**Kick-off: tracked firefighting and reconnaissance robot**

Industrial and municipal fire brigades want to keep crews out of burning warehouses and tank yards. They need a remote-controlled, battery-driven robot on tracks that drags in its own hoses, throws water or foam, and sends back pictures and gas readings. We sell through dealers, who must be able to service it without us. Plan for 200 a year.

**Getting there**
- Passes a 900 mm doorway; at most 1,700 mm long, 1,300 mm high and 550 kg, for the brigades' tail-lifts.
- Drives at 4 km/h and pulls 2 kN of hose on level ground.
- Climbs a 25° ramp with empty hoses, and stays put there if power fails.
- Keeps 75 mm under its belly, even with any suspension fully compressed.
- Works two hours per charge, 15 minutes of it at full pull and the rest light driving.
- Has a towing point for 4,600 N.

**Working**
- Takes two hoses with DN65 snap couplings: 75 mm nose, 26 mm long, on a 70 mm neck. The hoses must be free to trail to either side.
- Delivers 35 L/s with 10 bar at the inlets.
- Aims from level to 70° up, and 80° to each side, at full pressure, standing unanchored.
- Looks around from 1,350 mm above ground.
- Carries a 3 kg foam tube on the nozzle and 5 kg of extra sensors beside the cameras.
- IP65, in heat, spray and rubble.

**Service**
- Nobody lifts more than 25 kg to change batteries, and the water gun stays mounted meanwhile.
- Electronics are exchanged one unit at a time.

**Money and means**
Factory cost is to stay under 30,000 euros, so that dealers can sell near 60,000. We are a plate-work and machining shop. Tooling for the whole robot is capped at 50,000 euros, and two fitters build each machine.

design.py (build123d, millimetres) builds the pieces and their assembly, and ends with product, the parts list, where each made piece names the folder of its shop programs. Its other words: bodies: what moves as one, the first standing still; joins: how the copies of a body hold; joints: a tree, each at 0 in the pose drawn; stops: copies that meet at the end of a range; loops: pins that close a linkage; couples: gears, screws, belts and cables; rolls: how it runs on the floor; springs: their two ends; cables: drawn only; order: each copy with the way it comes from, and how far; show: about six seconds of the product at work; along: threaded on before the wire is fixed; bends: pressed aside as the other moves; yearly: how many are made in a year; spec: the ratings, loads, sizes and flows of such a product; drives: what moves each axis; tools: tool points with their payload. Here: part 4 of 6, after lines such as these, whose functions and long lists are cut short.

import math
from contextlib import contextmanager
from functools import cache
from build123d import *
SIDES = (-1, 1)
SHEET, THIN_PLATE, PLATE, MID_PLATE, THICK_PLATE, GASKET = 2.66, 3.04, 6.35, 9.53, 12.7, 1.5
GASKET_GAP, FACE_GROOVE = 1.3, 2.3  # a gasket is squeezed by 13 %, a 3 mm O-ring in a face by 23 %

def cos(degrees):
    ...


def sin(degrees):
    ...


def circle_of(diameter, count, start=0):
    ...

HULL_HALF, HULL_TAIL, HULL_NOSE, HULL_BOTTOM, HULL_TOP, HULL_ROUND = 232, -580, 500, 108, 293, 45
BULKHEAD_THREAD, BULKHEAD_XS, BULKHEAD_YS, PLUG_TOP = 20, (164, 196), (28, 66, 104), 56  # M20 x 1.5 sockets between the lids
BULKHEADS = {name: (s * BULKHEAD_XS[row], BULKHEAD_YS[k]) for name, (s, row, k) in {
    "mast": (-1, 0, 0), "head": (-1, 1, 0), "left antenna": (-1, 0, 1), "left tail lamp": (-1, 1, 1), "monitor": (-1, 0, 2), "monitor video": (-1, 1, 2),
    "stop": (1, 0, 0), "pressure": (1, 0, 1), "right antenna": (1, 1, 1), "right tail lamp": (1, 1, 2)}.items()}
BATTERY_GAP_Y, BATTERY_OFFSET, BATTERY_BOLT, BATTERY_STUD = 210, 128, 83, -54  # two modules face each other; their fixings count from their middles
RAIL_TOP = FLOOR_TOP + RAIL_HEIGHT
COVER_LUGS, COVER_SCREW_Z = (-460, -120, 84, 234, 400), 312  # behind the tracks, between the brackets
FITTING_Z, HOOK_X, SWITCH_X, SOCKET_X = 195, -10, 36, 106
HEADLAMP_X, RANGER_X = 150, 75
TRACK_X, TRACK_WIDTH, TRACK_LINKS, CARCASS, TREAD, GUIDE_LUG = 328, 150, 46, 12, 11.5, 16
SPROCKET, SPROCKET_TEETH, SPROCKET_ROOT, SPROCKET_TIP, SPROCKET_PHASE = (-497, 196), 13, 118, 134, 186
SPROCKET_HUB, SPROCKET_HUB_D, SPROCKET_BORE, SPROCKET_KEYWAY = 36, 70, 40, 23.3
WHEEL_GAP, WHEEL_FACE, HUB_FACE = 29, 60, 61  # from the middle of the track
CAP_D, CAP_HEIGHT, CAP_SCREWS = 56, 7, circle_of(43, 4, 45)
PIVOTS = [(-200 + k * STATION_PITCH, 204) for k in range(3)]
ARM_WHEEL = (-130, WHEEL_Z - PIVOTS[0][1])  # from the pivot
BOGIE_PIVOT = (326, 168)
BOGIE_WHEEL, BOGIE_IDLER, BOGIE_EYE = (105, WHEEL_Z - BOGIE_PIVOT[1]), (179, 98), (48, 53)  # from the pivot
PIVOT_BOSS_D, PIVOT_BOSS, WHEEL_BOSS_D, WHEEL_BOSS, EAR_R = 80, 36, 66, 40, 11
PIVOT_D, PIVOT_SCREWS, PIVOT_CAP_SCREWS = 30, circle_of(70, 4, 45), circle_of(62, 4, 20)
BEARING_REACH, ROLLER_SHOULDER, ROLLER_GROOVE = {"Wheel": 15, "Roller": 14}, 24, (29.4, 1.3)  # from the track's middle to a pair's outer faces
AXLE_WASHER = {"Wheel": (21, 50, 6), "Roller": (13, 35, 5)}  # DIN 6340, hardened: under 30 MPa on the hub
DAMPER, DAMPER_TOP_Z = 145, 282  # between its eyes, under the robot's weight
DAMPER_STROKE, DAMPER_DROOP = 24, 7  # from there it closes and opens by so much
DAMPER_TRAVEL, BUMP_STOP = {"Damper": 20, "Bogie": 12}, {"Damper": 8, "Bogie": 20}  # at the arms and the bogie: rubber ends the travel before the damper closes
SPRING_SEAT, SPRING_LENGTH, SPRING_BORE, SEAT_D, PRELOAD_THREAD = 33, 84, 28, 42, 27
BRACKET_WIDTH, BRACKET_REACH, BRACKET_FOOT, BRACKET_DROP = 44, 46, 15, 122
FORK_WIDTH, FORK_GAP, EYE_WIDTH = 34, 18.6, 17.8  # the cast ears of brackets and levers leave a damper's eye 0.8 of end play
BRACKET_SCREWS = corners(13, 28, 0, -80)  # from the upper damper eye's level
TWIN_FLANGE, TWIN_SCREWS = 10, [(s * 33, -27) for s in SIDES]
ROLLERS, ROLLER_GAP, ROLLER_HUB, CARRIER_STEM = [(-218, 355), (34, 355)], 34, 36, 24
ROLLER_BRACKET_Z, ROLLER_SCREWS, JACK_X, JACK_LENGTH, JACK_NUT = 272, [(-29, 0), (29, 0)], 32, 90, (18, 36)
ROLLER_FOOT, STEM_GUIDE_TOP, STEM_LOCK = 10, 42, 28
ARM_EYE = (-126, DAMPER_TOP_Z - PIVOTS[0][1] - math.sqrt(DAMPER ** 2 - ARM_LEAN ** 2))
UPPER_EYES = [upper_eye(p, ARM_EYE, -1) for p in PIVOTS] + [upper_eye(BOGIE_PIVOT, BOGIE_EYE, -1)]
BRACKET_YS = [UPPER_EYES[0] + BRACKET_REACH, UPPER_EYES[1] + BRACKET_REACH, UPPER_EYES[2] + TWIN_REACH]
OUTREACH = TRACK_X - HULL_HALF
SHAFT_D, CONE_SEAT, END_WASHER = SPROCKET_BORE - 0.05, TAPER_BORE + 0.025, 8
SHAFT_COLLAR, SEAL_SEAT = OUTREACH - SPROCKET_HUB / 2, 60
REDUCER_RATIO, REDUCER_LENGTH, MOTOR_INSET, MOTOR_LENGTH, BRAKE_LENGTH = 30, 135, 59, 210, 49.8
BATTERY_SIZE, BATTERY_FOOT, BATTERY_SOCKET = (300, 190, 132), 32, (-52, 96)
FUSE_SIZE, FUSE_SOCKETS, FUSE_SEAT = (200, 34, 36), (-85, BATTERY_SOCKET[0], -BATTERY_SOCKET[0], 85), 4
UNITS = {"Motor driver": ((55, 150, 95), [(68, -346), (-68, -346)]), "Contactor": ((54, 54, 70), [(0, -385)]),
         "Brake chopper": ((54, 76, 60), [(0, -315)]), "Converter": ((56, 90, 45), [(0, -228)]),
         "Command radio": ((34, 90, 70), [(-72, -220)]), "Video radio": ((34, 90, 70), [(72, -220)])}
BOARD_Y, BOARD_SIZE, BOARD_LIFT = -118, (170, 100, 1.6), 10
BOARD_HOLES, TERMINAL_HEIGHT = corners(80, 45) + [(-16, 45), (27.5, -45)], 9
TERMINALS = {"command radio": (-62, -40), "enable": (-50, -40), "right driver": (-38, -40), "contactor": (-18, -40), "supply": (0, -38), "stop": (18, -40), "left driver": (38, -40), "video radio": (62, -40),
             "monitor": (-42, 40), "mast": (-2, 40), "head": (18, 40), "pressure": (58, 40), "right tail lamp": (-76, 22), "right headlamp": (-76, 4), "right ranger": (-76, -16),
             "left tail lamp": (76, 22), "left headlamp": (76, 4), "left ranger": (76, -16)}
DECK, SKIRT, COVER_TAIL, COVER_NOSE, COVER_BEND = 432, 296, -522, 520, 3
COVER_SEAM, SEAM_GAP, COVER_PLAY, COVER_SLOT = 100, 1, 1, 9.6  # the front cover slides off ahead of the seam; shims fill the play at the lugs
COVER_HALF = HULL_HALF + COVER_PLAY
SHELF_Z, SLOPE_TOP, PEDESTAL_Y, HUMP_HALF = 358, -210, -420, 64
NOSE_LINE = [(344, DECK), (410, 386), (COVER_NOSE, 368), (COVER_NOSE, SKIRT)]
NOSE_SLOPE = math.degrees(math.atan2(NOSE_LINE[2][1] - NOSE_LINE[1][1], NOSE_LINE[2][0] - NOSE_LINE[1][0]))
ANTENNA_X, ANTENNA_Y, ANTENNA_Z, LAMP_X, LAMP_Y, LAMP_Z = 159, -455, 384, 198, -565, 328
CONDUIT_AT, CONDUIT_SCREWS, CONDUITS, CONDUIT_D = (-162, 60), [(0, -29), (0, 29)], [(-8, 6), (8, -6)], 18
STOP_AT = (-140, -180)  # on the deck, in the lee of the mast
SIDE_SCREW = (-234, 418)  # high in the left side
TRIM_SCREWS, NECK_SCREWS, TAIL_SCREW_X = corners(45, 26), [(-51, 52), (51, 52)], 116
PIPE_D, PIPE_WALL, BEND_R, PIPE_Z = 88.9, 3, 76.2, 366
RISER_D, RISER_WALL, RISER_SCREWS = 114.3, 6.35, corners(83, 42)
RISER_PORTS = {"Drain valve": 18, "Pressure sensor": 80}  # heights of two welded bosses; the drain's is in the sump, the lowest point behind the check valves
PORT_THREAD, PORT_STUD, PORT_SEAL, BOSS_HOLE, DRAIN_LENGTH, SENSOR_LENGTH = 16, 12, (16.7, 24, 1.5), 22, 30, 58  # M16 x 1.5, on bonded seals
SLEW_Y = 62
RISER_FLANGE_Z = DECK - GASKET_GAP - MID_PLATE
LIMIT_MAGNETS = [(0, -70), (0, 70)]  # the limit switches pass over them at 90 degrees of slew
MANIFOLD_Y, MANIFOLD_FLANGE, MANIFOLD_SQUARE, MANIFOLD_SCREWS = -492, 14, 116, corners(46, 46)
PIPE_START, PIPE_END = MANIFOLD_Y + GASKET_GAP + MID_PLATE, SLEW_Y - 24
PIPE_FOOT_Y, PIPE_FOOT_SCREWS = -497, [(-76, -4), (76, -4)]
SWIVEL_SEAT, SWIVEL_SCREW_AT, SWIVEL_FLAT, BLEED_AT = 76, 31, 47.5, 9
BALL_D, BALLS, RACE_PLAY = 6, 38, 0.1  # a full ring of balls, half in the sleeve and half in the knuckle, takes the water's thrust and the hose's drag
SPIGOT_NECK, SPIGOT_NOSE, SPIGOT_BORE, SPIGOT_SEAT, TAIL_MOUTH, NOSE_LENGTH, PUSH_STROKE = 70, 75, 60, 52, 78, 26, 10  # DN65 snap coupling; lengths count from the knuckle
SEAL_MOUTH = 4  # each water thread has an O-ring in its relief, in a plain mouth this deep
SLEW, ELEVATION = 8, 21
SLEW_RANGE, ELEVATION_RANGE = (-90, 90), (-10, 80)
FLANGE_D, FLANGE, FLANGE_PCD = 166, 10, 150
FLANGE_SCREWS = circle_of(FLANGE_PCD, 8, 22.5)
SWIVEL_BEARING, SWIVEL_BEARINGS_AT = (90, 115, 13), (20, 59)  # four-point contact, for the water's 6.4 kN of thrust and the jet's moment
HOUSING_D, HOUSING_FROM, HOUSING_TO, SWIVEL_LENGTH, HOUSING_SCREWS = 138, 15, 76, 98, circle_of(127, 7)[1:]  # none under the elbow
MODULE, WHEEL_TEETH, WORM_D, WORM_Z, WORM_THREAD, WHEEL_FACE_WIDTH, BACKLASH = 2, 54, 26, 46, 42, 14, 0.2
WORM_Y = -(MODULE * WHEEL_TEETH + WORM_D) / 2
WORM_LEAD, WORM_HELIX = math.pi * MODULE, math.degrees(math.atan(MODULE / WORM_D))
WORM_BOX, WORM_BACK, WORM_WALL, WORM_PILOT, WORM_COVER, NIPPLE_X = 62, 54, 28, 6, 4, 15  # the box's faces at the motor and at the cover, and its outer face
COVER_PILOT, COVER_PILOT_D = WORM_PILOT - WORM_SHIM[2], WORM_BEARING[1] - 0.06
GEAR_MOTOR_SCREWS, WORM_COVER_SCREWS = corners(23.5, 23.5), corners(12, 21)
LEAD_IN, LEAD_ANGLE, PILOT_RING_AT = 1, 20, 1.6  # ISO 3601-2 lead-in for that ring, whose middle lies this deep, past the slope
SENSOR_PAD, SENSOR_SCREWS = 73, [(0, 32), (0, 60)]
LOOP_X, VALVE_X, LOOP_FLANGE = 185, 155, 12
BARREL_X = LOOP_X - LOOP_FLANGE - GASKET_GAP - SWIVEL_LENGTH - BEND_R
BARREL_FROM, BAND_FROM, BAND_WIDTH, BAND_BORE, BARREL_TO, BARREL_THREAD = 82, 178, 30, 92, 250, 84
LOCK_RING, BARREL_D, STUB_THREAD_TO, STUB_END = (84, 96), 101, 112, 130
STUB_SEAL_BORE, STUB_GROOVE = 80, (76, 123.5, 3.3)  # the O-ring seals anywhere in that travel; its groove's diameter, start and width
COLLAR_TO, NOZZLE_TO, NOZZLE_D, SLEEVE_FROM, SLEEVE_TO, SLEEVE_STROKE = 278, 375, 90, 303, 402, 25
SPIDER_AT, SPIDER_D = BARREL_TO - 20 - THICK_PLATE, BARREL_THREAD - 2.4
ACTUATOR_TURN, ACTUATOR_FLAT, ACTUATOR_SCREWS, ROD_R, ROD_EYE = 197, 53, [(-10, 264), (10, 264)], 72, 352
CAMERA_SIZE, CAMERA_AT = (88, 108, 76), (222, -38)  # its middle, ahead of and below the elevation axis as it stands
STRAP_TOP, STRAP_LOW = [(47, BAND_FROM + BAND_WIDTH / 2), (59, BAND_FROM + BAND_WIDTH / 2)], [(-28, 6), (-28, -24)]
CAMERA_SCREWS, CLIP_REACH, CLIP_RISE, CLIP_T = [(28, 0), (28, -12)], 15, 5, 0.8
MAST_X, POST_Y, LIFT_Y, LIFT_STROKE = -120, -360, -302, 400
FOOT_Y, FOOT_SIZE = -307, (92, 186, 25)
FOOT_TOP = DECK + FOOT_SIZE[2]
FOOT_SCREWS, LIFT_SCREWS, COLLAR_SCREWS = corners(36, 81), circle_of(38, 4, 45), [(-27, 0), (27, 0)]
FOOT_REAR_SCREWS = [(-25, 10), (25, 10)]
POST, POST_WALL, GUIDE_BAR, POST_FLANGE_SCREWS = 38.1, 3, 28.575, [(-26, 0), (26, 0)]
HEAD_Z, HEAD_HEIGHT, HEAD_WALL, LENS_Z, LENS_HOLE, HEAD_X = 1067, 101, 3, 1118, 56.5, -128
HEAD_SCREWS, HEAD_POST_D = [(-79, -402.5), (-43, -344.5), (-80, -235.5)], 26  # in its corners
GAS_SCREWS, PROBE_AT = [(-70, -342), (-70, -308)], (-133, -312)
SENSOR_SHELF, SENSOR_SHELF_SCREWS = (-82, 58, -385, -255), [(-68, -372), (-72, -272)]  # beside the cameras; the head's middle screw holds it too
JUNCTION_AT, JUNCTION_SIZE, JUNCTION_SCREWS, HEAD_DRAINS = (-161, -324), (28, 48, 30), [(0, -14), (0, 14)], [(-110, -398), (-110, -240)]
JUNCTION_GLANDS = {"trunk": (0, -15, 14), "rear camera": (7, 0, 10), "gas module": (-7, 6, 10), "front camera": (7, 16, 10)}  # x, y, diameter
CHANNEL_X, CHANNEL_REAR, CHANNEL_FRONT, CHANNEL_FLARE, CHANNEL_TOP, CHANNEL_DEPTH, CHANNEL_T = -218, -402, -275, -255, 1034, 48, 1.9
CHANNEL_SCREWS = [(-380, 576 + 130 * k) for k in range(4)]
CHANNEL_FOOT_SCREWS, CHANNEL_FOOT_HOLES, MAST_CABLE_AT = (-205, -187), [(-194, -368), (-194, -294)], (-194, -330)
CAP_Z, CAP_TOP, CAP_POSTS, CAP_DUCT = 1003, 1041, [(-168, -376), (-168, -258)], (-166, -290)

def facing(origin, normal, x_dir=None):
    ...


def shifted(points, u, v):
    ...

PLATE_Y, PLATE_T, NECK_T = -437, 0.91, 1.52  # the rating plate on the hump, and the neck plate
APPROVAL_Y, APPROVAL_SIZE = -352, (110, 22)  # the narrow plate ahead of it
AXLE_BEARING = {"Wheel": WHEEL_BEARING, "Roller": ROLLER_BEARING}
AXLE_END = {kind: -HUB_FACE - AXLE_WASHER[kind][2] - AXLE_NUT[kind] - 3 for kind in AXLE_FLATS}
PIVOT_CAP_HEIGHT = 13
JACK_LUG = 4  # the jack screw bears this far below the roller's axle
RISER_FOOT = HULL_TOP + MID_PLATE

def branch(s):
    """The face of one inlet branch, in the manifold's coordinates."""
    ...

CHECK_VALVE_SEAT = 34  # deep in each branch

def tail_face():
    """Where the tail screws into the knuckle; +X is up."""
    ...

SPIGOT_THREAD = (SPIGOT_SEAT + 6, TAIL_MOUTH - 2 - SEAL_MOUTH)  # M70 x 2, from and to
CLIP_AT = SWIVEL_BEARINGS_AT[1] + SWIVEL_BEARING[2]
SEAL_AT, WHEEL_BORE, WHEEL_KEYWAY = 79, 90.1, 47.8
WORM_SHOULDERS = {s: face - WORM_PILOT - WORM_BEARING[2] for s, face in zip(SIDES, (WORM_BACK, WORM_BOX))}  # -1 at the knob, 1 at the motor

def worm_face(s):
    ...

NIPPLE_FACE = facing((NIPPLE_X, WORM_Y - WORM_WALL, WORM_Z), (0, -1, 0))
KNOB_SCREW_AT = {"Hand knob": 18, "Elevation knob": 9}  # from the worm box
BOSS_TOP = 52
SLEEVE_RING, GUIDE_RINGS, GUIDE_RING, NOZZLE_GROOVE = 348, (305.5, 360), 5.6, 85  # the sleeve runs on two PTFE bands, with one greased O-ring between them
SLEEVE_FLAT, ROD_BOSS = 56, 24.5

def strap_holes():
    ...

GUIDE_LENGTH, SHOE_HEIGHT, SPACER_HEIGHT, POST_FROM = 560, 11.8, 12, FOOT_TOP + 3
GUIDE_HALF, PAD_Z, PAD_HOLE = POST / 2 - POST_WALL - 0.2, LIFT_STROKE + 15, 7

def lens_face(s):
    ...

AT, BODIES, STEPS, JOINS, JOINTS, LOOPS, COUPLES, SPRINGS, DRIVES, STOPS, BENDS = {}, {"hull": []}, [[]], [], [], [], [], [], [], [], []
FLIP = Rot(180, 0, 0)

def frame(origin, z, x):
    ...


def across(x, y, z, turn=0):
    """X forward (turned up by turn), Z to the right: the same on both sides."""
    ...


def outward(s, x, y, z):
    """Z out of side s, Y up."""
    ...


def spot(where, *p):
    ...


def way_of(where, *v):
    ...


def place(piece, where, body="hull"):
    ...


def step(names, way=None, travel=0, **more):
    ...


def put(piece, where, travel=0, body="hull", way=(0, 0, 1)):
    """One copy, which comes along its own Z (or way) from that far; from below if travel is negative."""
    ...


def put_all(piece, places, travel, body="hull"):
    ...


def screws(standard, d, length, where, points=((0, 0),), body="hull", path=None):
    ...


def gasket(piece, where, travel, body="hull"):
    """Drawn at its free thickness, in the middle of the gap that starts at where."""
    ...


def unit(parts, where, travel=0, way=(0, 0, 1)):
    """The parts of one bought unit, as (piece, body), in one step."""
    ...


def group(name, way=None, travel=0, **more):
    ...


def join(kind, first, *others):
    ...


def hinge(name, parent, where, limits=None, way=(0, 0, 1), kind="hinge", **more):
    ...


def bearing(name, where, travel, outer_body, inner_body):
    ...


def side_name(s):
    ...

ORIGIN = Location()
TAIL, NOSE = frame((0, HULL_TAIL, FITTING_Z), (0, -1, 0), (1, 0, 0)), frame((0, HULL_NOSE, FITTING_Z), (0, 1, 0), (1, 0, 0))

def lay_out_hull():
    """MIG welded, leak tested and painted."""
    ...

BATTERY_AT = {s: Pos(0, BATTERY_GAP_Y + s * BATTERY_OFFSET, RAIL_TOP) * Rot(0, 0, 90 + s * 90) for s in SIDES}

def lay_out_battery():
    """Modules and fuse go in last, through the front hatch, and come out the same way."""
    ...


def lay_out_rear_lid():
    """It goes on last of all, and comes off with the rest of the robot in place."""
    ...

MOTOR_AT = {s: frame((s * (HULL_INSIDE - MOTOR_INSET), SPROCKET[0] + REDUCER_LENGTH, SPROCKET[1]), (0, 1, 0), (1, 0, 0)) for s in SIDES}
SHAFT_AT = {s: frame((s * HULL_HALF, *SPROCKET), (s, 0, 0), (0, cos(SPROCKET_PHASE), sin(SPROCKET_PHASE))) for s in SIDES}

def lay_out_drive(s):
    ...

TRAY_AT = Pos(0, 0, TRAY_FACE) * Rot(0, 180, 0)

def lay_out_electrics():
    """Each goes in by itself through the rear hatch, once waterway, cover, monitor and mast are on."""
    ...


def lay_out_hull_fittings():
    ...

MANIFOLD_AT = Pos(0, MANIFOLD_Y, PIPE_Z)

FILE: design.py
def lay_out_waterway():
    along = frame((0, MANIFOLD_Y, PIPE_Z), (0, 1, 0), (-1, 0, 0))
    with group("pipe", (0, 0, 1), 60):  # TIG welded and pressure tested
        riser = put("Riser", Pos(0, SLEW_Y, RISER_FOOT))
        pipe = put("Main pipe", along * Pos(0, 0, PIPE_START - MANIFOLD_Y), -40)
        ports = {name: across((RISER_D - PIPE_D) / 2, SLEW_Y, RISER_FOOT + z) for name, z in RISER_PORTS.items()}
        join("weld", riser, *put_all("Valve boss", list(ports.values()), 15))
        flange = put("Riser flange", Pos(0, SLEW_Y, RISER_FLANGE_Z), 20)
        join("weld", riser, pipe, flange, put("Riser foot", Pos(0, SLEW_Y, HULL_TOP), -20))
        join("weld", put("Pipe flange", along * Pos(0, 0, GASKET_GAP), -20), pipe, put("Pipe foot", Pos(0, PIPE_FOOT_Y, HULL_TOP), -20))
        for name, boss in ports.items():
            put("Port seal", boss * Pos(0, 0, BOSS_TOP), 60)
            put(name, boss * Pos(0, 0, BOSS_TOP + PORT_SEAL[2]), 60)
    join("glue", flange, *put_all("Limit magnet", [Pos(x, SLEW_Y + y, RISER_FLANGE_Z + MID_PLATE - 8.2) for x, y in LIMIT_MAGNETS], 10))
    screws("ISO4762", 10, 20, Pos(0, SLEW_Y, RISER_FOOT), RISER_SCREWS)
    screws("ISO4762", 6, 14, Pos(0, PIPE_FOOT_Y, HULL_TOP + PLATE), PIPE_FOOT_SCREWS)
    gasket("Manifold gasket", along, -20)
    put("Manifold", MANIFOLD_AT, 30, way=(0, -1, 0))
    for s in SIDES:
        screws("ISO4762", 8, 25, facing((0, MANIFOLD_Y - MANIFOLD_FLANGE, PIPE_Z), (0, -1, 0)).location, [p for p in MANIFOLD_SCREWS if p[0] * s > 0], path=[[0, -26, 0], [s * 38, 0, 0], [0, 0, 130]])


def lay_out_inlet(s):
    """Each O-ring is rolled into the relief of its male thread before the joint is screwed up."""
    face, swivel, release = MANIFOLD_AT * branch(s).location, f"{side_name(s)} inlet", f"{side_name(s)} push ring"
    slant = face * tail_face().location
    put("Check valve", face * Pos(0, 0, -CHECK_VALVE_SEAT), 60)
    with group(swivel, way_of(face), 25):
        put("Inlet knuckle", face, 0, swivel)
        put("Inlet O-ring", face * Pos(0, 0, 15.1), -20, swivel)
        put("Inlet sleeve", face, -40)
        for k in sorted(range(BALLS), key=lambda k: abs(k - BALLS / 2)):  # the furthest from the filling hole first
            angle = (360 * k / BALLS + 180) % 360 - 180
            ball = place("Swivel ball", face * Rot(0, 0, angle) * Pos(0, SWIVEL_SEAT / 2, SWIVEL_SCREW_AT))
            step([ball], way_of(face, 0, 1, 0), 16, **({"turn": {"at": spot(face), "axis": way_of(face), "angle": round(-angle, 3)}} if k else {}))
        for t in SIDES:  # they only shut the filling holes
            seat = face * frame((0, t * SWIVEL_FLAT, SWIVEL_SCREW_AT), (0, t, 0), (1, 0, 0))
            put("Washer M8", seat, 5)
            screws("ISO7380", 8, 8, seat * Pos(0, 0, 1.6))
        put("Coupling O-ring", face * Pos(0, 0, -SEAL_MOUTH / 2), -20)
    with group(f"{side_name(s)} coupling", way_of(slant), 25):
        tail = put("Inlet tail", slant, 0, swivel)
        with group(f"{side_name(s)} spigot", way_of(slant), 30):
            spigot, push = put("Inlet spigot", slant, 0, swivel), put("Push ring", slant, -70, release)
            put("Spigot O-ring", slant * Pos(0, 0, SPIGOT_THREAD[1] + SEAL_MOUTH / 2), -25, swivel)
        put("Bleed valve", slant * frame((44, 0, BLEED_AT), (1, 0, 0), (0, 0, 1)), 15, swivel)
        put("Coupling O-ring", slant * Pos(0, 0, -SEAL_MOUTH / 2), -20, swivel)
    hinge(swivel, "hull", face, holds_by="hand")
    hinge(release, swivel, slant * Pos(0, 0, TAIL_MOUTH + PUSH_STROKE), [-PUSH_STROKE, 0], kind="slide", holds_by="hand")
    STOPS.extend({"joint": release, "at": at, "between": [push, other]} for at, other in ((-PUSH_STROKE, tail), (0, spigot)))


CONDUIT = Pos(*CONDUIT_AT, DECK)
SIDE_CLIP_AT = across(-COVER_HALF, *SIDE_SCREW, 180)


def fasten_skirts(lugs):
    for s in SIDES:
        wall, points = outward(s, HULL_HALF, 0, COVER_SCREW_Z), [(s * y, 0) for y in lugs]
        step([place("Cover shim", wall * Pos(*p)) for p in points], path=[[0, 0, -23.5], [s * 10, 0, 0]])
        screws("ISO7380", 6, 12, wall * Pos(0, 0, COVER_PLAY + SHEET), points)


def lay_out_front_cover():
    """While it is off, a hand reaches the plugs under the deck."""
    put_all("Cable plug", [Pos(*at, HULL_TOP) for at in BULKHEADS.values()], 15)
    with group("front cover", (0, 1, 0), COVER_NOSE - COVER_SEAM + 30):  # TIG welded, dressed and painted
        cover = put("Front cover", ORIGIN)
        nose = [(a + b) / 2 for a, b in zip(*NOSE_LINE[1:3])]
        join("weld", cover, *[put("Front cover side", across(x, 0, 0), s * 20) for s, x in ((-1, -COVER_HALF - SHEET), (1, COVER_HALF))], put("Nose panel", Pos(0, *nose) * Rot(NOSE_SLOPE, 0, 0), 10))
    fasten_skirts([y for y in COVER_LUGS if y > COVER_SEAM])


def lay_out_cover():
    with group("cover", (0, 0, 1), 160):  # TIG welded, dressed and painted
        deck = put("Cover deck", Pos(0, 0, DECK - SHEET))
        tail = [put(name, ORIGIN, 30, way=(0, -1, 0)) for name in ("Cover hump", "Cover pedestal", "Cover slope")]
        cheeks = [put("Left cheek", across(-HUMP_HALF, 0, 0), -150, way=(0, 1, 0)), put("Right cheek", across(HUMP_HALF - SHEET, 0, 0), -150, way=(0, 1, 0))]
        join("weld", tail[0], deck, tail[1], tail[2], *cheeks)
        pad = put("Mast pad", Pos(0, 0, DECK - SHEET - MID_PLATE), -150)
        join("weld", tail[1], deck, cheeks[0], pad)
        join("weld", tail[2], cheeks[1])
        join("weld", put("Left cover side", across(-COVER_HALF - SHEET, 0, 0), -20), deck, tail[1])
        join("weld", put("Right cover side", across(COVER_HALF, 0, 0), 20), deck, tail[2])
        for s, strip in zip(SIDES, tail[1:]):
            join("weld", strip, put("Antenna seat", Pos(s * ANTENNA_X, ANTENNA_Y, ANTENNA_Z), 20))
        join("snap", pad, *put_all("Cable bush", [Pos(*at, DECK - SHEET - MID_PLATE) * FLIP for at in (MAST_CABLE_AT, (MAST_X, LIFT_Y))], 20))
        for s in SIDES:
            lamp = frame((s * LAMP_X, COVER_TAIL, LAMP_Z), (0, -1, 0), (1, 0, 0))
            unit([("Tail lamp body", "hull"), ("Tail lamp dome", "hull")], lamp, 20)
            put("Lock nut M12", lamp * Pos(0, 0, -SHEET) * FLIP, 15)
        screws("ISO7380", 4, 10, outward(-1, COVER_HALF + SHEET, *SIDE_SCREW))
        put("Cable clip", SIDE_CLIP_AT, 10)
        put("Lock nut M4", SIDE_CLIP_AT * Pos(0, 0, CLIP_T), 8)
        stop = Pos(*STOP_AT, DECK)
        put("Stop button", stop, 50)
        put("Lock nut M22", stop * Pos(0, 0, -SHEET) * FLIP, 50)
    screws("ISO7380", 6, 10, frame((0, COVER_TAIL, LAMP_Z), (0, -1, 0), (1, 0, 0)), [(s * TAIL_SCREW_X, 0) for s in SIDES])  # the tail lugs set it lengthwise
    fasten_skirts([y for y in COVER_LUGS if y < COVER_SEAM])
    neck = frame((0, COVER_TAIL, PIPE_Z), (0, -1, 0), (1, 0, 0))
    put("Neck plate", neck, 110, way=(0, 1, 0))
    screws("ISO7380", 3, 5, neck * Pos(0, 0, NECK_T), NECK_SCREWS)
    put("Rating plate", Pos(0, PLATE_Y, DECK), 10)
    screws("ISO7380", 3, 6, Pos(0, PLATE_Y, DECK + PLATE_T), TRIM_SCREWS)
    join("glue", tail[0], put("Approval plate", Pos(0, APPROVAL_Y, DECK), 10))
    outlet = put("Conduit outlet", CONDUIT, 10)
    screws("ISO7380", 3, 6, CONDUIT * Pos(0, 0, 3), CONDUIT_SCREWS)
    join("clamp", outlet, put("Conduit clip", CONDUIT * Pos(0, 0, 19), 15))
    for s in SIDES:
        unit([("Antenna base", "hull"), ("Antenna whip", "hull")], Pos(s * ANTENNA_X, ANTENNA_Y, ANTENNA_Z), 15)


TRACK_WHEELS = {s: [] for s in SIDES}


def wheel_bearings(kind, name, parent, lever, where):
    """Two bearings and a circlip in the lever's boss, pressed in on the bench with a dolly that covers both rings."""
    reach, width = BEARING_REACH[kind], AXLE_BEARING[kind][2]
    first = bearing(f"{kind} bearing", where * Pos(0, 0, -reach), 45, parent, name)
    if reach > width:
        put(f"{kind} spacer", where, 45, name)
    second = bearing(f"{kind} bearing", where * Pos(0, 0, reach - width), 45, parent, name)
    join("press", lever, first[0], second[0])
    join("snap", lever, put(f"{kind} circlip", where * Pos(0, 0, reach), 15, parent))


def inner_wheel(s, name, parent, where, piece, free):
    """It comes in sideways, from the free side, and rests with its nose in the boss while the track is slid on."""
    out = where if s > 0 else where * Rot(0, 180, 0)
    step([place(piece, out * FLIP, name)], path=[[-s * 7, 0, 0], list(free)])
    hinge(name, parent, where, way=(0, 0, -1))
    TRACK_WHEELS[s].append((name, out, piece, free))


def outer_wheel(s, name, out, piece, free):
    """It shuts the track's guide lugs in; the greased axle is pushed through, and its nut clamps the pair."""
    kind = "Roller" if piece == "Upper roller" else "Wheel"
    outer, hub = put(piece, out, 70, name), out * FLIP * Pos(0, 0, HUB_FACE)
    put(f"{kind} axle", out, 150, name)
    for part, z in (("washer", 0), ("lock nut", AXLE_WASHER[kind][2])):
        step([place(f"{kind} {part}", hub * Pos(0, 0, z), name)], path=[[s * (AXLE_END[kind] + HUB_FACE + z - 0.5), 0, 0], list(free)])
    put("Wheel cap", out * Pos(0, 0, HUB_FACE), 20, name)
    screws("ISO10642", 4, 12, out * Pos(0, 0, HUB_FACE + CAP_HEIGHT), CAP_SCREWS, name)
    return outer


def eye_bolt(s, where, body):
    out = where if s > 0 else where * Rot(0, 180, 0)
    screws("ISO7380", 8, 45, out * Pos(0, 0, FORK_WIDTH / 2), body=body)
    put("Lock nut M8", out * FLIP * Pos(0, 0, FORK_WIDTH / 2), 15, body)


SWING = {"Swing arm": [-3.1, 8.6], "Front bogie": [-5.9, 9.8]}  # degrees until the damper is open, and until the bump stop is pressed home
DAMPER_SWING = {"Swing arm": [-3.6, 1.4], "Front bogie": [-1.1, 1.2]}  # about its upper eye meanwhile


def lay_out_station(s, k):
    bogie = k == 3
    piece, strut, pivot, eye = ("Front bogie", "Bogie", BOGIE_PIVOT, BOGIE_EYE) if bogie else ("Swing arm", "Damper", PIVOTS[k], ARM_EYE)
    name = f"{side_name(s)} bogie" if bogie else f"{side_name(s)} arm {k + 1}"
    where, wall = across(s * TRACK_X, *pivot), outward(s, HULL_HALF, *pivot)
    low, high = Vector(spot(where, *eye)), Vector(s * TRACK_X, UPPER_EYES[k], DAMPER_TOP_Z)
    damper = frame(low, high - low, Vector(1, 0, 0).cross(high - low))
    with group(f"{name} post", (s, 0, 0), 15):
        post = put("Pivot post", wall)
        put("Post O-ring", wall * Pos(0, 0, FACE_GROOVE / 2), -12)
    screws("ISO4762", 8, 20, wall * Pos(0, 0, 10), PIVOT_SCREWS)
    with group(name, (s, 0, 0), 140):
        lever = put(piece, where, 0, name)
        for face in (where, where * FLIP):
            join("press", lever, put("Pivot bush", face * Pos(0, 0, PIVOT_BOSS / 2), 20, name))
        wheels = [(f"{side_name(s)} wheel {k + 1}", where * Pos(*(BOGIE_WHEEL if bogie else ARM_WHEEL)), "Road wheel")] + [(f"{side_name(s)} idler", where * Pos(*BOGIE_IDLER), "Idler")] * bogie
        for wheel, at, _ in wheels:
            wheel_bearings("Wheel", wheel, name, lever, at)
    join("snap", post, put("Pivot circlip", wall * Pos(0, 0, OUTREACH + PIVOT_BOSS / 2 + 4.15), 10))
    cap = (where if s > 0 else where * FLIP) * Pos(0, 0, PIVOT_BOSS / 2)
    put("Pivot cap", cap, 15, name)
    screws("ISO4762", 5, 16, cap * Pos(0, 0, PIVOT_CAP_HEIGHT - 5.5), PIVOT_CAP_SCREWS, name)
    with group(f"{name} damper", path=[way_of(damper, -34 if bogie else 20.5, 0, 0), [s * 100, 0, 0]]):
        body, piston = unit([("Damper body", f"{name} damper"), ("Damper rod", f"{name} rod")], damper)
        buffer = put(f"{strut} bump stop", damper * Pos(0, 0, SPRING_SEAT + 4), -25, f"{name} rod", (1, 0, 0))
        join("snap", piston, buffer)
        spring = put(f"{strut} spring", damper * Pos(0, 0, SPRING_SEAT), DAMPER)
        put("Preload ring", damper * Pos(0, 0, SPRING_SEAT + SPRING_LENGTH), 40, f"{name} damper")
    eye_bolt(s, where * Pos(*eye), name)
    eye_bolt(s, across(*high), "hull")
    for wheel, at, kind in wheels:
        inner_wheel(s, wheel, name, at, kind, (0, 150, 0) if kind == "Idler" else (0, 0, -150))
    hinge(name, "hull", where, SWING[piece], (0, 0, 1 if bogie else -1))
    hinge(f"{name} damper", "hull", across(*high), DAMPER_SWING[piece])
    hinge(f"{name} rod", f"{name} damper", damper, [-DAMPER_DROOP, DAMPER_TRAVEL[strut]], kind="slide")
    BENDS.append([buffer, body])
    LOOPS.append({"between": [f"{name} rod", name], "at": list(low), "axis": [1, 0, 0]})
    SPRINGS.append({"copy": spring, "from": [f"{name} rod", spot(damper, 0, 0, SPRING_SEAT)], "to": [f"{name} damper", spot(damper, 0, 0, SPRING_SEAT + SPRING_LENGTH)]})


def lay_out_roller(s, k):
    y, z = ROLLERS[k]
    wall, where, roller = outward(s, HULL_HALF, y, ROLLER_BRACKET_Z), outward(s, TRACK_X, y, z), f"{side_name(s)} roller {k + 1}"
    put("Roller bracket", wall, 140)
    screws("ISO4762", 10, 20, wall * Pos(0, -4, ROLLER_FOOT), ROLLER_SCREWS)
    screws("ISO4017", 8, JACK_LENGTH, where * frame((JACK_X, -JACK_LUG - JACK_LENGTH, 0), (0, -1, 0), (1, 0, 0)))  # it lifts the roller by up to JACK_LIFT, and so tensions the track
    put("Thin nut M8", wall * frame((JACK_X, JACK_NUT[1], OUTREACH), (0, 1, 0), (1, 0, 0)), JACK_LENGTH)
    with group(roller, (0, 0, 1), 70):
        wheel_bearings("Roller", roller, "hull", put("Roller carrier", where), where)
        inner_wheel(s, roller, "hull", across(s * TRACK_X, y, z), "Upper roller", (0, 0, 100))
    screws("ISO4017", 8, 16, wall * frame((-CARRIER_STEM / 2 - 16, STEM_LOCK, OUTREACH), (-1, 0, 0), (0, 1, 0)), path=[[0, -s * 11, 0], [s * 80, 0, 0]])  # it locks the stem


def lay_out_running_gear(s):
    for k, y in enumerate(BRACKET_YS):
        wall = outward(s, HULL_HALF, y, DAMPER_TOP_Z)
        put("Twin damper bracket" if k == 2 else f"{side_name(s).capitalize()} damper bracket", wall, 120)
        screws("ISO4762", 8, 25, wall * Pos(0, 0, BRACKET_FOOT), BRACKET_SCREWS)
        if k == 2:
            screws("ISO4762", 10, 20, wall * Pos(0, 0, TWIN_FLANGE), TWIN_SCREWS)
    for k in reversed(range(4)):  # from the front, so that each jack screw finds its way free
        if k < len(ROLLERS):
            lay_out_roller(s, k)
        lay_out_station(s, k)
    drive, hub = f"{side_name(s)} track", SHAFT_AT[s] * Pos(0, 0, SHAFT_COLLAR + SPROCKET_HUB)
    with group(drive, (s, 0, 0), TRACK_WIDTH + 10):  # they slide on together from the side, with the rollers down, the bogie strapped up and the outer wheels off: no lug has to climb a rim
        sprocket, track = put("Sprocket", across(s * TRACK_X, *SPROCKET, SPROCKET_PHASE), 0, drive), place("Track", across(s * TRACK_X, 0, 0))
        step([track], in_place="wound")
    put("Sprocket washer", hub, 30, drive)
    put("Lock nut M16", hub * Pos(0, 0, END_WASHER), 30, drive)
    for wheel in TRACK_WHEELS[s]:
        COUPLES.append({"follows": wheel[0], "drive": drive, "between": [outer_wheel(s, *wheel), sprocket], "belt": track})


SLEW_AT = Pos(0, SLEW_Y, DECK) * Rot(0, 0, SLEW)
LOOP_Z = SWIVEL_LENGTH + BEND_R
SPIGOT_X = LOOP_X - LOOP_FLANGE - GASKET_GAP
ELEVATION_AT = SLEW_AT * frame((SPIGOT_X, 2 * BEND_R, LOOP_Z), (-1, 0, 0), (0, cos(ELEVATION), sin(ELEVATION)))
LEVEL_AT = SLEW_AT * Pos(BARREL_X, 2 * BEND_R, LOOP_Z)
JET_AT = LEVEL_AT * frame((0, 0, 0), (0, cos(ELEVATION), sin(ELEVATION)), (1, 0, 0))
NOZZLE_AT = JET_AT * Rot(0, 0, ACTUATOR_TURN)
VALVE_AT = SLEW_AT * Pos(VALVE_X, 0, LOOP_Z + BOSS_TOP)
LIMIT_AT = SLEW_AT * frame((-SENSOR_PAD, 0, 0), (-1, 0, 0), (0, -1, 0))
CAMERA_BOX_AT = LEVEL_AT * Pos(0, *CAMERA_AT)
LEAD_CLIP_AT = JET_AT * frame((-CAMERA_SIZE[0] / 2 - THIN_PLATE, *STRAP_TOP[0]), (-1, 0, 0), (0, 0, -1))

def lay_out_swivel(name, parent, base, turn):
    """Housing, bearings and worm drive on a spigot that stands at base. The housing is turned on it by so much."""
    where, spin = base * Rot(0, 0, turn), Rot(0, 0, turn * WHEEL_TEETH)
    gasket("Swivel gasket", base * Pos(0, 0, -GASKET_GAP), 10, parent)
    spigot = put("Swivel spigot", base, 10, parent)
    screws("ISO7380", 6, 20, base * Pos(0, 0, FLANGE), FLANGE_SCREWS, parent)  # they pass the housing: wind it round, and the swivel comes off whole
    join("press", spigot, put("Weather seal", base * Pos(0, 0, FLANGE), 90, parent))
    housing = put("Swivel housing", where, 90, name)
    put("Grease nipple", where * NIPPLE_FACE.location, 10, name)
    lower = bearing("Swivel bearing", where * Pos(0, 0, SWIVEL_BEARINGS_AT[0]), 80, name, parent)
    key = place("Wheel key", base * frame((SWIVEL_BEARING[0] / 2 - 3.5, 0, WORM_Z), (1, 0, 0), (0, 0, 1)), parent)
    step([key], path=[way_of(base, 4, 0, 0), way_of(base, 0, 0, 60)])
    wheel = put("Worm wheel", base, 70, parent)
    upper = bearing("Swivel bearing", where * Pos(0, 0, SWIVEL_BEARINGS_AT[1]), 40, name, parent)
    join("press", housing, lower[0], upper[0])
    join("snap", spigot, put("Swivel circlip", base * Pos(0, 0, CLIP_AT), 25, parent))
    axis, worm_body = where * frame((0, WORM_Y, WORM_Z), (1, 0, 0), (0, 1, 0)), f"{name} worm"
    worm = place("Worm", axis * spin, worm_body)
    step([worm], way_of(axis), 150, lead=WORM_LEAD, at=spot(axis))
    aside = way_of(where, 0, -150, 0)  # past the loop pipe
    for s, face in zip(SIDES, (axis * FLIP, axis)):
        rings = [place(f"Worm bearing {part} ring", face * Pos(0, 0, WORM_SHOULDERS[s]), body) for part, body in (("outer", name), ("inner", worm_body))]
        for names in (rings, [place("Worm O-ring", where * worm_face(s).location * Pos(0, 0, -PILOT_RING_AT), name)]):
            step(names, path=[way_of(face, 0, 0, 40), aside])
        join("press", worm, rings[1])
    motor = [place("Monitor motor case", axis * Pos(0, 0, WORM_BOX), name), place("Monitor motor shaft", axis * spin * Pos(0, 0, WORM_BOX), worm_body)]
    step(motor, way_of(axis), 30)
    screws("ISO4762", 4, 20, axis * Pos(0, 0, WORM_BOX + 14), GEAR_MOTOR_SCREWS, name)
    back = axis * FLIP * Pos(0, 0, WORM_BACK)
    step([place("Worm shim", back * Pos(0, 0, -WORM_PILOT), name)], path=[way_of(back, 0, 0, 30), aside])
    with group(f"{name} cover", path=[way_of(back, 0, 0, 30), aside]):
        join("press", put("Worm cover", back, 0, name), put("Worm seal", back * Pos(0, 0, 0.5 - COVER_PILOT), -10, name))
    screws("ISO10642", 4, 12, back * Pos(0, 0, WORM_COVER), WORM_COVER_SCREWS, name, [way_of(back, 0, 0, 13), aside])
    knob, at = "Hand knob" if name == "slew" else "Elevation knob", axis * spin * FLIP * Pos(0, 0, WORM_BACK)
    with group(f"{name} knob", path=[way_of(back, 0, 0, 20), aside]):
        put(knob, at, 0, worm_body)
        screws("ISO4026", 4, 12, at * frame((16, 0, KNOB_SCREW_AT[knob]), (1, 0, 0), (0, 0, 1)), body=worm_body, path=[way_of(at, 22, 0, 0)])
    put("Cap O-ring", where * Pos(0, 0, HOUSING_TO - PILOT_RING_AT), 20, name)
    hinge(worm_body, name, axis)
    COUPLES.append({"follows": worm_body, "drive": name, "ratio": WHEEL_TEETH * (1 if name == "slew" else -1), "between": [worm, wheel]})
    # 4.7 N m rated at 81 rpm, and 6 N m at the board's limit of 3.2 A, through 54:1 at 40 %; the worm, at 4.4 degrees, locks itself
    DRIVES.append({"joint": name, "by": motor, "rated": 100, "peak": 128, "speed": 9})


def lay_out_monitor():
    base = Pos(0, SLEW_Y, DECK)
    lay_out_swivel("slew", "hull", base, SLEW)
    put("Limit box", LIMIT_AT, 10, "slew")
    screws("ISO4762", 4, 14, LIMIT_AT * Pos(0, 0, 8), SENSOR_SCREWS, "slew")
    flange = SLEW_AT * frame((LOOP_X - LOOP_FLANGE, 2 * BEND_R, LOOP_Z), (1, 0, 0), (0, 1, 0))
    with group("loop", (0, 0, 1), 40):  # TIG welded
        run = [put("Swivel cap", SLEW_AT, 0, "slew"), put("Elbow", SLEW_AT * Pos(0, 0, SWIVEL_LENGTH), 10, "slew"),
               put("Loop pipe", SLEW_AT * frame((BEND_R, 0, LOOP_Z), (1, 0, 0), (0, 0, 1)), 10, "slew"),
               put("Return bend", SLEW_AT * frame((LOOP_X, 0, LOOP_Z), (1, 0, 0), (0, 1, 0)), 10, "slew"), put("Loop flange", flange, -10, "slew")]
        for a, b in zip(run, run[1:]):
            join("weld", a, b)
        join("weld", run[2], put("Valve boss", SLEW_AT * Pos(VALVE_X, 0, LOOP_Z), 15, "slew"))
        put("Swivel seal", SLEW_AT * Pos(0, 0, SEAL_AT), -20, "slew")
    screws("ISO4762", 5, 16, SLEW_AT * Pos(0, 0, 84), HOUSING_SCREWS, "slew")
    hinge("slew", "hull", SLEW_AT, [a - SLEW for a in SLEW_RANGE])
    base = SLEW_AT * frame((SPIGOT_X, 2 * BEND_R, LOOP_Z), (-1, 0, 0), (0, 1, 0))
    lay_out_swivel("elevation", "slew", base, -ELEVATION)
    with group("outlet", way_of(base), 30):  # TIG welded
        elbow, cap = put("Elbow", ELEVATION_AT * Pos(0, 0, SWIVEL_LENGTH), 0, "elevation"), put("Swivel cap", ELEVATION_AT, -10, "elevation")
        join("weld", elbow, cap, put("Barrel stub", JET_AT, 10, "elevation"))
        put("Swivel seal", ELEVATION_AT * Pos(0, 0, SEAL_AT), -20, "elevation")
    screws("ISO4762", 5, 16, ELEVATION_AT * Pos(0, 0, 84), HOUSING_SCREWS, "elevation")
    hinge("elevation", "slew", ELEVATION_AT, [a - ELEVATION for a in ELEVATION_RANGE], (0, 0, -1))
    unit([("Spray valve", "slew"), ("Spray valve coil", "slew")], VALVE_AT, 15)
    put("Spray head", VALVE_AT * Pos(0, 0, 64), 15, "slew")


def lay_out_nozzle():
    put("Barrel lock ring", JET_AT * Pos(0, 0, LOCK_RING[0]), 50, "elevation")
    put("Stub O-ring", JET_AT * Pos(0, 0, STUB_GROOVE[1] + STUB_GROOVE[2] / 2), 15, "elevation")
    put("Barrel", JET_AT, 40, "elevation")
    put("Barrel band", JET_AT, 80, "elevation")  # it stays loose until the nozzle is clocked
    with group("nozzle body", way_of(JET_AT), 60):
        body = put("Nozzle body", NOZZLE_AT, 0, "elevation")
        put("Baffle", JET_AT, 180, "elevation")
        put("Spider", JET_AT * Pos(0, 0, SPIDER_AT), -35, "elevation")
        put("Baffle nut", JET_AT * Pos(0, 0, SPIDER_AT) * FLIP, 20, "elevation")
        put("Barrel O-ring", JET_AT * Pos(0, 0, BARREL_TO - SEAL_MOUTH / 2), -50, "elevation")
    screws("ISO4026", 6, 20, JET_AT * frame((0, BAND_BORE / 2 + 20, BAND_FROM + BAND_WIDTH / 2), (0, 1, 0), (1, 0, 0)), body="elevation")
    w = CAMERA_SIZE[0] / 2
    for s, x in ((-1, -w - THIN_PLATE), (1, w)):
        put("Camera strap", LEVEL_AT * across(x, 0, 0), -100, "elevation", (0, 1, 0))
        screws("ISO7380", 4, 10, LEVEL_AT * outward(s, w + THIN_PLATE, 0, 0), [(s * y, z) for y, z in strap_holes()[s < 0:2]], "elevation")
    put("Cable clip", LEAD_CLIP_AT, 20, "elevation")
    screws("ISO7380", 4, 10, LEAD_CLIP_AT * Pos(0, 0, CLIP_T), body="elevation")
    put("Aiming camera", CAMERA_BOX_AT, 150, "elevation", (0, 1, 0))
    for s in SIDES:
        screws("ISO7380", 4, 10, LEVEL_AT * outward(s, w + THIN_PLATE, 0, 0), [(s * y, z) for y, z in strap_holes()[2:]], "elevation")
    join("snap", body, *[put("Guide ring", NOZZLE_AT * Pos(0, 0, z + 0.05), 80, "elevation") for z in GUIDE_RINGS])
    put("Sleeve O-ring", NOZZLE_AT * Pos(0, 0, SLEEVE_RING + 2.075), 80, "elevation")
    sleeve = put("Nozzle sleeve", NOZZLE_AT, 100, "nozzle")
    join("glue", sleeve, put("Nozzle bumper", NOZZLE_AT, 40, "nozzle"))
    actuator = unit([("Nozzle actuator case", "elevation"), ("Nozzle actuator rod", "nozzle")], NOZZLE_AT, 30, (1, 0, 0))
    screws("ISO4762", 5, 16, NOZZLE_AT * facing((ACTUATOR_FLAT + 8, 0, 0), (1, 0, 0)).location, ACTUATOR_SCREWS, "elevation")
    screws("ISO4762", 5, 30, NOZZLE_AT * facing((SLEEVE_FLAT + ROD_BOSS, 0, 0), (1, 0, 0)).location, [(0, ROD_EYE)], "nozzle")
    hinge("nozzle", "elevation", NOZZLE_AT, [0, SLEEVE_STROKE], (0, 0, -1), "slide")  # from jet to fog
    DRIVES.append({"joint": "nozzle", "by": actuator, "rated": 500, "peak": 700, "speed": 6})


def lay_out_mast():
    with group("channel", (0, 0, 1), 60):  # the two rear screws hold it on its foot for welding
        base = put("Channel foot", Pos(0, 0, DECK))
        join("weld", base, put("Mast channel", ORIGIN, 30))
        screws("ISO7380", 5, 10, frame((0, CHANNEL_REAR, DECK + 9), (0, -1, 0), (1, 0, 0)), [(x, 0) for x in CHANNEL_FOOT_SCREWS])
        put("Cable guide", across(CHANNEL_X + CHANNEL_T, 0, 0), 10)
        screws("ISO7380", 4, 8, outward(-1, -CHANNEL_X, 0, 0), [(-y, z) for y, z in CHANNEL_SCREWS])
    screws("ISO4762", 6, 30, Pos(0, 0, DECK + 19), CHANNEL_FOOT_HOLES)
    foot, lift = Pos(MAST_X, FOOT_Y, DECK), Pos(MAST_X, LIFT_Y, FOOT_TOP)
    with group("mast foot", (0, 0, 1), 20):
        put("Mast foot", foot)
        screws("ISO7380", 5, 8, foot * facing((0, -FOOT_SIZE[1] / 2, 0), (0, -1, 0)).location, FOOT_REAR_SCREWS)
        bar = put("Guide bar", Pos(MAST_X, POST_Y, FOOT_TOP), 10)
        join("press", bar, *[put("Guide pad", frame((MAST_X + x, POST_Y + y, FOOT_TOP + PAD_Z), (x, y, 0), (0, 0, 1)), 10) for x, y in circle_of(GUIDE_BAR, 4)])
        screws("ISO4762", 10, 30, Pos(MAST_X, POST_Y, DECK + 13) * FLIP)
        shoe = Pos(MAST_X, POST_Y, FOOT_TOP + GUIDE_LENGTH)
        put("Guide shoe", shoe, 10)
        put("Shoe spacer", shoe, 15)
        put("Washer M8", shoe * Pos(0, 0, SPACER_HEIGHT), 5)
        screws("ISO4762", 8, 25, shoe * Pos(0, 0, SPACER_HEIGHT + 1.6))
        put("Post collar", Pos(MAST_X, POST_Y, FOOT_TOP), GUIDE_LENGTH + 30)
        screws("ISO7380", 4, 16, Pos(MAST_X, POST_Y, FOOT_TOP + MID_PLATE), COLLAR_SCREWS)
        actuator = unit([("Mast lift tube", "hull"), ("Mast lift rod", "mast")], lift, 10)
        screws("ISO4762", 5, 20, Pos(MAST_X, LIFT_Y, DECK + 13) * FLIP, LIFT_SCREWS)
    screws("ISO4762", 8, 30, foot * Pos(0, 0, FOOT_SIZE[2] - 9), FOOT_SCREWS)
    with group("post", (0, 0, 1), GUIDE_LENGTH + 30):
        join("weld", put("Mast post", Pos(MAST_X, POST_Y, POST_FROM), 0, "mast"), put("Post flange", Pos(MAST_X, POST_Y, HEAD_Z - PLATE), 10, "mast"))
    floor = Pos(0, 0, HEAD_Z + PLATE)
    with group("head floor", (0, 0, 1), 60):
        put("Head floor", Pos(0, 0, HEAD_Z), 0, "mast")
        put("Gas module", floor, 10, "mast")
        put("Head junction", floor * Pos(*JUNCTION_AT), 10, "mast")
        screws("ISO7380", 4, 12, Pos(0, 0, HEAD_Z) * FLIP, [(x, -y) for x, y in GAS_SCREWS + shifted(JUNCTION_SCREWS, *JUNCTION_AT)], "mast")
        cap = put("Channel cap", ORIGIN, -10, "mast")
        join("glue", cap, put("Cable sleeve", Pos(*CAP_DUCT, CAP_TOP - 7), 45, "mast"))
        screws("ISO7380", 4, 12, floor, CAP_POSTS, "mast")
        put("Sensor shelf", Pos(0, 0, HEAD_Z - PLATE), -20, "mast")
        screws("ISO7380", 5, 12, floor, SENSOR_SHELF_SCREWS, "mast")
    screws("ISO7380", 5, 12, floor, shifted(POST_FLANGE_SCREWS, MAST_X, POST_Y), "mast")
    screws("ISO7380", 8, 20, floor, [(MAST_X, LIFT_Y)], "mast")
    with group("head", (0, 0, 1), 110):
        put("Head shell", ORIGIN, 0, "mast")
        for s in SIDES:
            put("Lens bezel", lens_face(s).location, 10, "mast")
            step([place("Head camera", lens_face(s).location, "mast")], path=[[0, -s * 25, 0], [0, 0, -100]])
        put("Temperature probe", Pos(*PROBE_AT, HEAD_Z + HEAD_HEIGHT), 20, "mast")
    screws("ISO7380", 4, 12, Pos(0, 0, HEAD_Z) * FLIP, [(x, -y) for x, y in HEAD_SCREWS[::2]], "mast")
    screws("ISO7380", 4, 20, Pos(0, 0, HEAD_Z - PLATE) * FLIP, [(x, -y) for x, y in HEAD_SCREWS[1:2]], "mast")  # through the sensor shelf
    hinge("mast", "hull", lift, [0, LIFT_STROKE], kind="slide")
    DRIVES.append({"joint": "mast", "by": actuator, "rated": 500, "peak": 700, "speed": 20})


lay_out_hull()
for s in SIDES:
    lay_out_drive(s)
lay_out_hull_fittings()
lay_out_waterway()
lay_out_cover()
for s in SIDES:
    lay_out_running_gear(s)
lay_out_monitor()
lay_out_nozzle()
lay_out_mast()
for s in SIDES:
    lay_out_inlet(s)
lay_out_electrics()
lay_out_battery()
lay_out_front_cover()
lay_out_rear_lid()


# ---------------------------------------------------------------- wiring
# 48 V rail: two battery modules of 35 Ah in parallel, through a 125 A slow fuse and the contactor, to the two motor drivers
#   (50 A rated, 90 A peak for seconds, each) on 16 mm2 leads. Each pack has a hand isolator, and a main relay that closes only while its pilot loop is shut.
#   The power switch on the tail opens both loops at "off": nothing outside the packs is then live. At "charge" it shuts them; at "run" it starts the converter too.
#   The charging socket has its own 20 A branch of the fuse block, behind a blocking diode, so that its pins are never live.
#   Each driver feeds its motor (3 x 10 mm2), switches its brake and reads its encoder; the control board commands it over CAN.
#   The brake chopper lies on the drivers' side of the contactor: from 57 V it burns what open or full packs cannot take, 3.2 kW for 5 s. Its minus is on the right driver's.
#   Two more pins of the charging socket reach both brakes through the drivers' diodes: 24 V from a fire engine frees a dead robot for towing.
# 24 V rail: 20 A branch of the fuse, 360 W converter, to the control board, 15 A. Both have a minus lead; the converter's comes from the fuse block's negative bar.
#   Each supply that leaves the board has a resettable fuse, and each signal that leaves the hull bears 24 V, so that a burnt or wet lead drops out alone:
#   CAN stays inside the hull; the gas module has an RS-485 line of its own, proof to 60 V; encoder and limit lines have a series resistor and a clamp.
#   Its switched outputs feed the contactor's coil, the spray valve, the headlamps and the tail lamps; its inputs read the rangers, the pressure sensor, its own attitude sensor,
#   the two slew limit switches and the absolute encoders of slew and elevation (clock and data). Mast lift and nozzle actuator stop on their own end switches.
#   Radios, cameras, gas module and the monitor's encoders take 24 V from the board. Each of the five pictures has its own pair to an isolated input of the video radio;
#   in the head, a sealed junction box joins both cameras and the gas module to the mast's eight-core cable.
# 24 V drive rail: the stop relay on the board, to four H-bridges: slew and elevation motor (2.5 A each), mast lift (1.7 A) and nozzle actuator (0.6 A).
# 24 V enable rail: the stop button's second contact, 2.2 A, to both drivers. It is the only supply of their gate drives and of the two brake coils (25 W each).
# 3.3 V rail: a regulator on the board, 0.3 A, for the controller, both transceivers and the attitude sensor.
# The stop button's first contact lies in series with the coils of the contactor and the stop relay, and cuts all six drives. Its second breaks the enable rail:
#   the tracks lose their torque and the brakes close, whatever the software does and whatever the motors feed back.
# All leads to cover, mast and monitor part at keyed plugs on the hull's top, which are wired on after the leads are threaded.
CABLES = []


def cable(d, *through, finish="black rubber"):
    """through: (body, point, direction)."""
    CABLES.append({"d": d, "finish": finish, "through": [[body, [round(v, 2) for v in at], [round(v, 4) for v in Vector(*way).normalized()]] for body, at, way in through]})


def run(d, *line, body="hull"):
    """Straight runs between the corners, with a bend of 3.2 diameters at each."""
    line = [Vector(*p) for p in line]
    ways = [(b - a).normalized() for a, b in zip(line, line[1:])]
    through = [(body, line[0], ways[0])]
    for p, a, b in zip(line[1:], ways, ways[1:]):
        setback = 3.2 * d * math.tan(math.radians(a.get_angle(b)) / 2)
        through += [(body, p - a * setback, a), (body, p + b * setback, b)]
    return through + [(body, line[-1], ways[-1])]


def lead(d, *line, body="hull", **more):
    cable(d, *run(d, *line, body=body), **more)


def plug(name, y, low, x=0, copy=0):
    """Up into a socket of a unit, from that level."""
    (_, _, h), places = UNITS[name]
    u, v, mouth = spot(TRAY_AT, *places[copy], h + 6)
    return [(u + x, v + y, z) for z in (low, mouth)]


def terminal(name, low, u=0):
    """Up into a terminal block on the control board, from that level."""
    x, y, mouth = spot(TRAY_AT * Pos(0, BOARD_Y), *TERMINALS[name], BOARD_LIFT + BOARD_SIZE[2] + TERMINAL_HEIGHT)
    return [(x + u, y, z) for z in (low, mouth)]


def bulkhead(name, low):
    """Up into a socket in the hull's top, from that level."""
    return [(*BULKHEADS[name], z) for z in (low, HULL_TOP - 14)]


def deck_plug(name, high):
    """Up out of the plug on that socket; the bow leaves slack to pull it."""
    return [(*BULKHEADS[name], z) for z in (HULL_TOP + PLUG_TOP, high)]


def fuse(k, high, x=0, y=0):
    """Up out of a socket of the fuse block, to that level."""
    return [(FUSE_SOCKETS[k] + x, BATTERY_GAP_Y + y, z) for z in (RAIL_TOP + FUSE_SIZE[2] + 6, high)]


def past_battery(s, z, u=0, v=0):
    """From an outer socket of the fuse block, back along the side of the rear module."""
    x = BATTERY_SIZE[0] / 2 + 5
    return [*fuse(0 if s < 0 else 3, z, s * u, v), (s * x, BATTERY_GAP_Y + v, z), (s * x, -36, z)]


def wire_hull():
    red, orange = {"finish": "#b81c1c rubber"}, {"finish": "#d86a14 rubber"}
    for k, base in enumerate(BATTERY_AT.values(), 1):
        for u, colour in ((-5, red), (5, {})):
            x, y, z = spot(base, BATTERY_SOCKET[0], BATTERY_SIZE[1] / 2 - 3, BATTERY_SOCKET[1])
            lead(8, (x + u, y, z), *fuse(k, z, u)[::-1], **colour)
    lead(8, *past_battery(-1, 246, -5, 8), (-16, -36, 152), (-16, -330, 152), *plug("Contactor", -16, 152), **red)
    lead(6, *past_battery(-1, 200, 5), (-8, -36, 186), *plug("Converter", -30, 186, -5), **red)
    lead(6, *past_battery(-1, 192, 5, -8), (2, -22, 178), *plug("Converter", -27, 178, 2))
    for u, colour in ((3, red), (-3, {})):
        lead(6, *plug("Converter", 30, 196, u)[::-1], *terminal("supply", 196, u), **colour)
    lead(6, *plug("Contactor", 12, 170)[::-1], *plug("Brake chopper", -16, 170, -4), **red)
    lead(6, *plug("Motor driver", 15, 147, -5, 1)[::-1], *plug("Brake chopper", -16, 147, 4))
    lead(4, *terminal("contactor", 160)[::-1], (18, -340, 160), *plug("Contactor", 0, 160, 5))
    lead(4, (SWITCH_X, HULL_TAIL + 30, FITTING_Z), (SWITCH_X, -490, FITTING_Z), (34, -450, 182), (34, -290, 182), *plug("Converter", -34, 182, 3))
    lead(7, (SOCKET_X, HULL_TAIL + 12, FITTING_Z), (SOCKET_X, -520, FITTING_Z), (100, -470, 256), (100, -36, 256), *past_battery(1, 246, 5, 6)[::-1], **orange)
    for k, s in enumerate(SIDES):
        side, motor = side_name(s), MOTOR_AT[s]
        x, y, z = spot(BATTERY_AT[s], BATTERY_SOCKET[0], BATTERY_SIZE[1] / 2 - 3, BATTERY_SOCKET[1] + 8)
        beside = s * (BATTERY_SIZE[0] / 2 + 5)
        lead(4, (SWITCH_X + s * 6, HULL_TAIL + 30, FITTING_Z), (SWITCH_X + s * 6, -530, FITTING_Z), (s * 100, -460, z), (s * 100, -36, z), (beside, -36, z), (beside, y - s * 18, z), (x, y - s * 18, z), (x, y, z))  # pilot loop
        x, brake_y, encoder_y = motor.position.X, motor.position.Y + MOTOR_LENGTH + BRAKE_LENGTH / 2, motor.position.Y + MOTOR_LENGTH + BRAKE_LENGTH + 22
        lead(8, *plug("Contactor", 16, 138, s * 4)[::-1], *plug("Motor driver", -20, 138, 0, k), **red)
        lead(8, *past_battery(s, 262, -5, -8), (s * 34, -44, 138), (s * 34, -150, 138), *plug("Motor driver", 20, 138, 0, k))
        lead(4, (SOCKET_X + s * 7, HULL_TAIL + 12, FITTING_Z), (SOCKET_X + s * 7, -545, FITTING_Z), (s * 68, -480, 144), *plug("Motor driver", -60, 144, 0, k))  # brake release
        socket = spot(motor, -s * 14, 55, 166)
        lead(11, *plug("Motor driver", 55, 124, 0, k)[::-1], (s * 80, socket[1], socket[2] - 6), socket, **orange)
        lead(4, (x, brake_y, SPROCKET[1] - 51.5), (x, brake_y, 124), (s * 112, brake_y, 124), (s * 112, -401, 124), *plug("Motor driver", -55, 124, s * 5, k))
        lead(5, (x, encoder_y, SPROCKET[1]), (x, encoder_y + 22, SPROCKET[1]), (x, encoder_y + 22, 118), (s * 120, -380, 118), *plug("Motor driver", -55, 118, 0, k))
        lead(5, *terminal(f"{side} driver", 150)[::-1], (s * 36, -350, 124), *plug("Motor driver", -55, 124, -s * 5, k))  # CAN and the enable rail
        radio = ("Video radio", "Command radio")[k]
        lead(5, *terminal(radio.lower(), 170)[::-1], *plug(radio, 25, 170))
        lead(5, *plug(radio, -25, 156)[::-1], (s * 92, -56, 156), (s * 176, -24, 156), *bulkhead(f"{side} antenna", 190))
        lead(5, *deck_plug(f"{side} antenna", 376), (s * 180, -20, 376), (s * 180, -120, 346), (s * ANTENNA_X, ANTENNA_Y, 346), (s * ANTENNA_X, ANTENNA_Y, ANTENNA_Z - 9))
        lead(4, *terminal(f"{side} tail lamp", 222)[::-1], (s * 90, -44, 222), (s * 186, -20, 222), *bulkhead(f"{side} tail lamp", 222))
        along = [spot(SIDE_CLIP_AT, u, CLIP_REACH, CLIP_RISE) for u in (-30, 30)] if s < 0 else [(216, -120, 336)]
        lead(4, *deck_plug(f"{side} tail lamp", 372), (s * 216, -20, 372), *along, (s * LAMP_X, -440, LAMP_Z), (s * LAMP_X, COVER_TAIL + 12, LAMP_Z))
        for name, at, inside, z in (("headlamp", HEADLAMP_X, 14, 180), ("ranger", RANGER_X, 30, 170)):
            lead(5, (s * at, HULL_NOSE - inside, FITTING_Z), (s * at, 446, FITTING_Z), (s * 204, 446, z), (s * 204, -30, z), (s * 90, -44, z), *terminal(f"{side} {name}", z + 6))
    lead(5, (0, HULL_NOSE - 14, FITTING_Z), (0, 440, FITTING_Z), (-213, 440, 232), (-213, -40, 232), (-100, -60, 164), *plug("Video radio", 25, 164, -5))
    for name, z in (("stop", 206), ("enable", 212)):  # a pair for each contact
        lead(4, *terminal(name, z)[::-1], (70, -52, z), (164, -44, z), *bulkhead("stop", z))
    lead(4, *terminal("pressure", 194)[::-1], (60, -44, 194), (174, -36, 194), (174, 20, 194), *bulkhead("pressure", 194))
    x, y, z = spot(AT["Pressure sensor"][0], 0, 0, SENSOR_LENGTH)
    lead(4, *deck_plug("pressure", z), (x + 12, y, z), (x, y, z))
    lead(5, *deck_plug("stop", 420), (70, -60, 420), (-70, -60, 420), (-90, -110, 364), (*STOP_AT, 364), (*STOP_AT, DECK - 47))
    chain = [((0, 0, 37), (0, -1, 0.4)), ((-4, -48, 34), (0, -1, -0.1)), ((-10, -68, 22), (-0.5, 0, -1)), ((-14, -48, 12), (0, 1, -0.1)), ((-14, -26, 6), (0, 1, -0.6))]
    cable(3, *[("hull", spot(TAIL * Pos(SOCKET_X, 0), *at), way_of(TAIL, *way)) for at, way in chain], finish="stainless steel")  # the chain of the socket's cap
    x, y, z = spot(AT["Drain valve"][0], 0, 0, DRAIN_LENGTH)
    lead(12, (x, y, z), (140, y, z), (100, 420, z), (100, HULL_NOSE + 9, z), (100, HULL_NOSE + 9, 262))  # the drain's hose


def junction(name, high):
    """Down into a gland of the head's junction box, from that height in the head."""
    (x, y), = shifted([JUNCTION_GLANDS[name]], *JUNCTION_AT)
    return [(x, y, HEAD_Z + z) for z in (high, PLATE + JUNCTION_SIZE[2] + 10)]
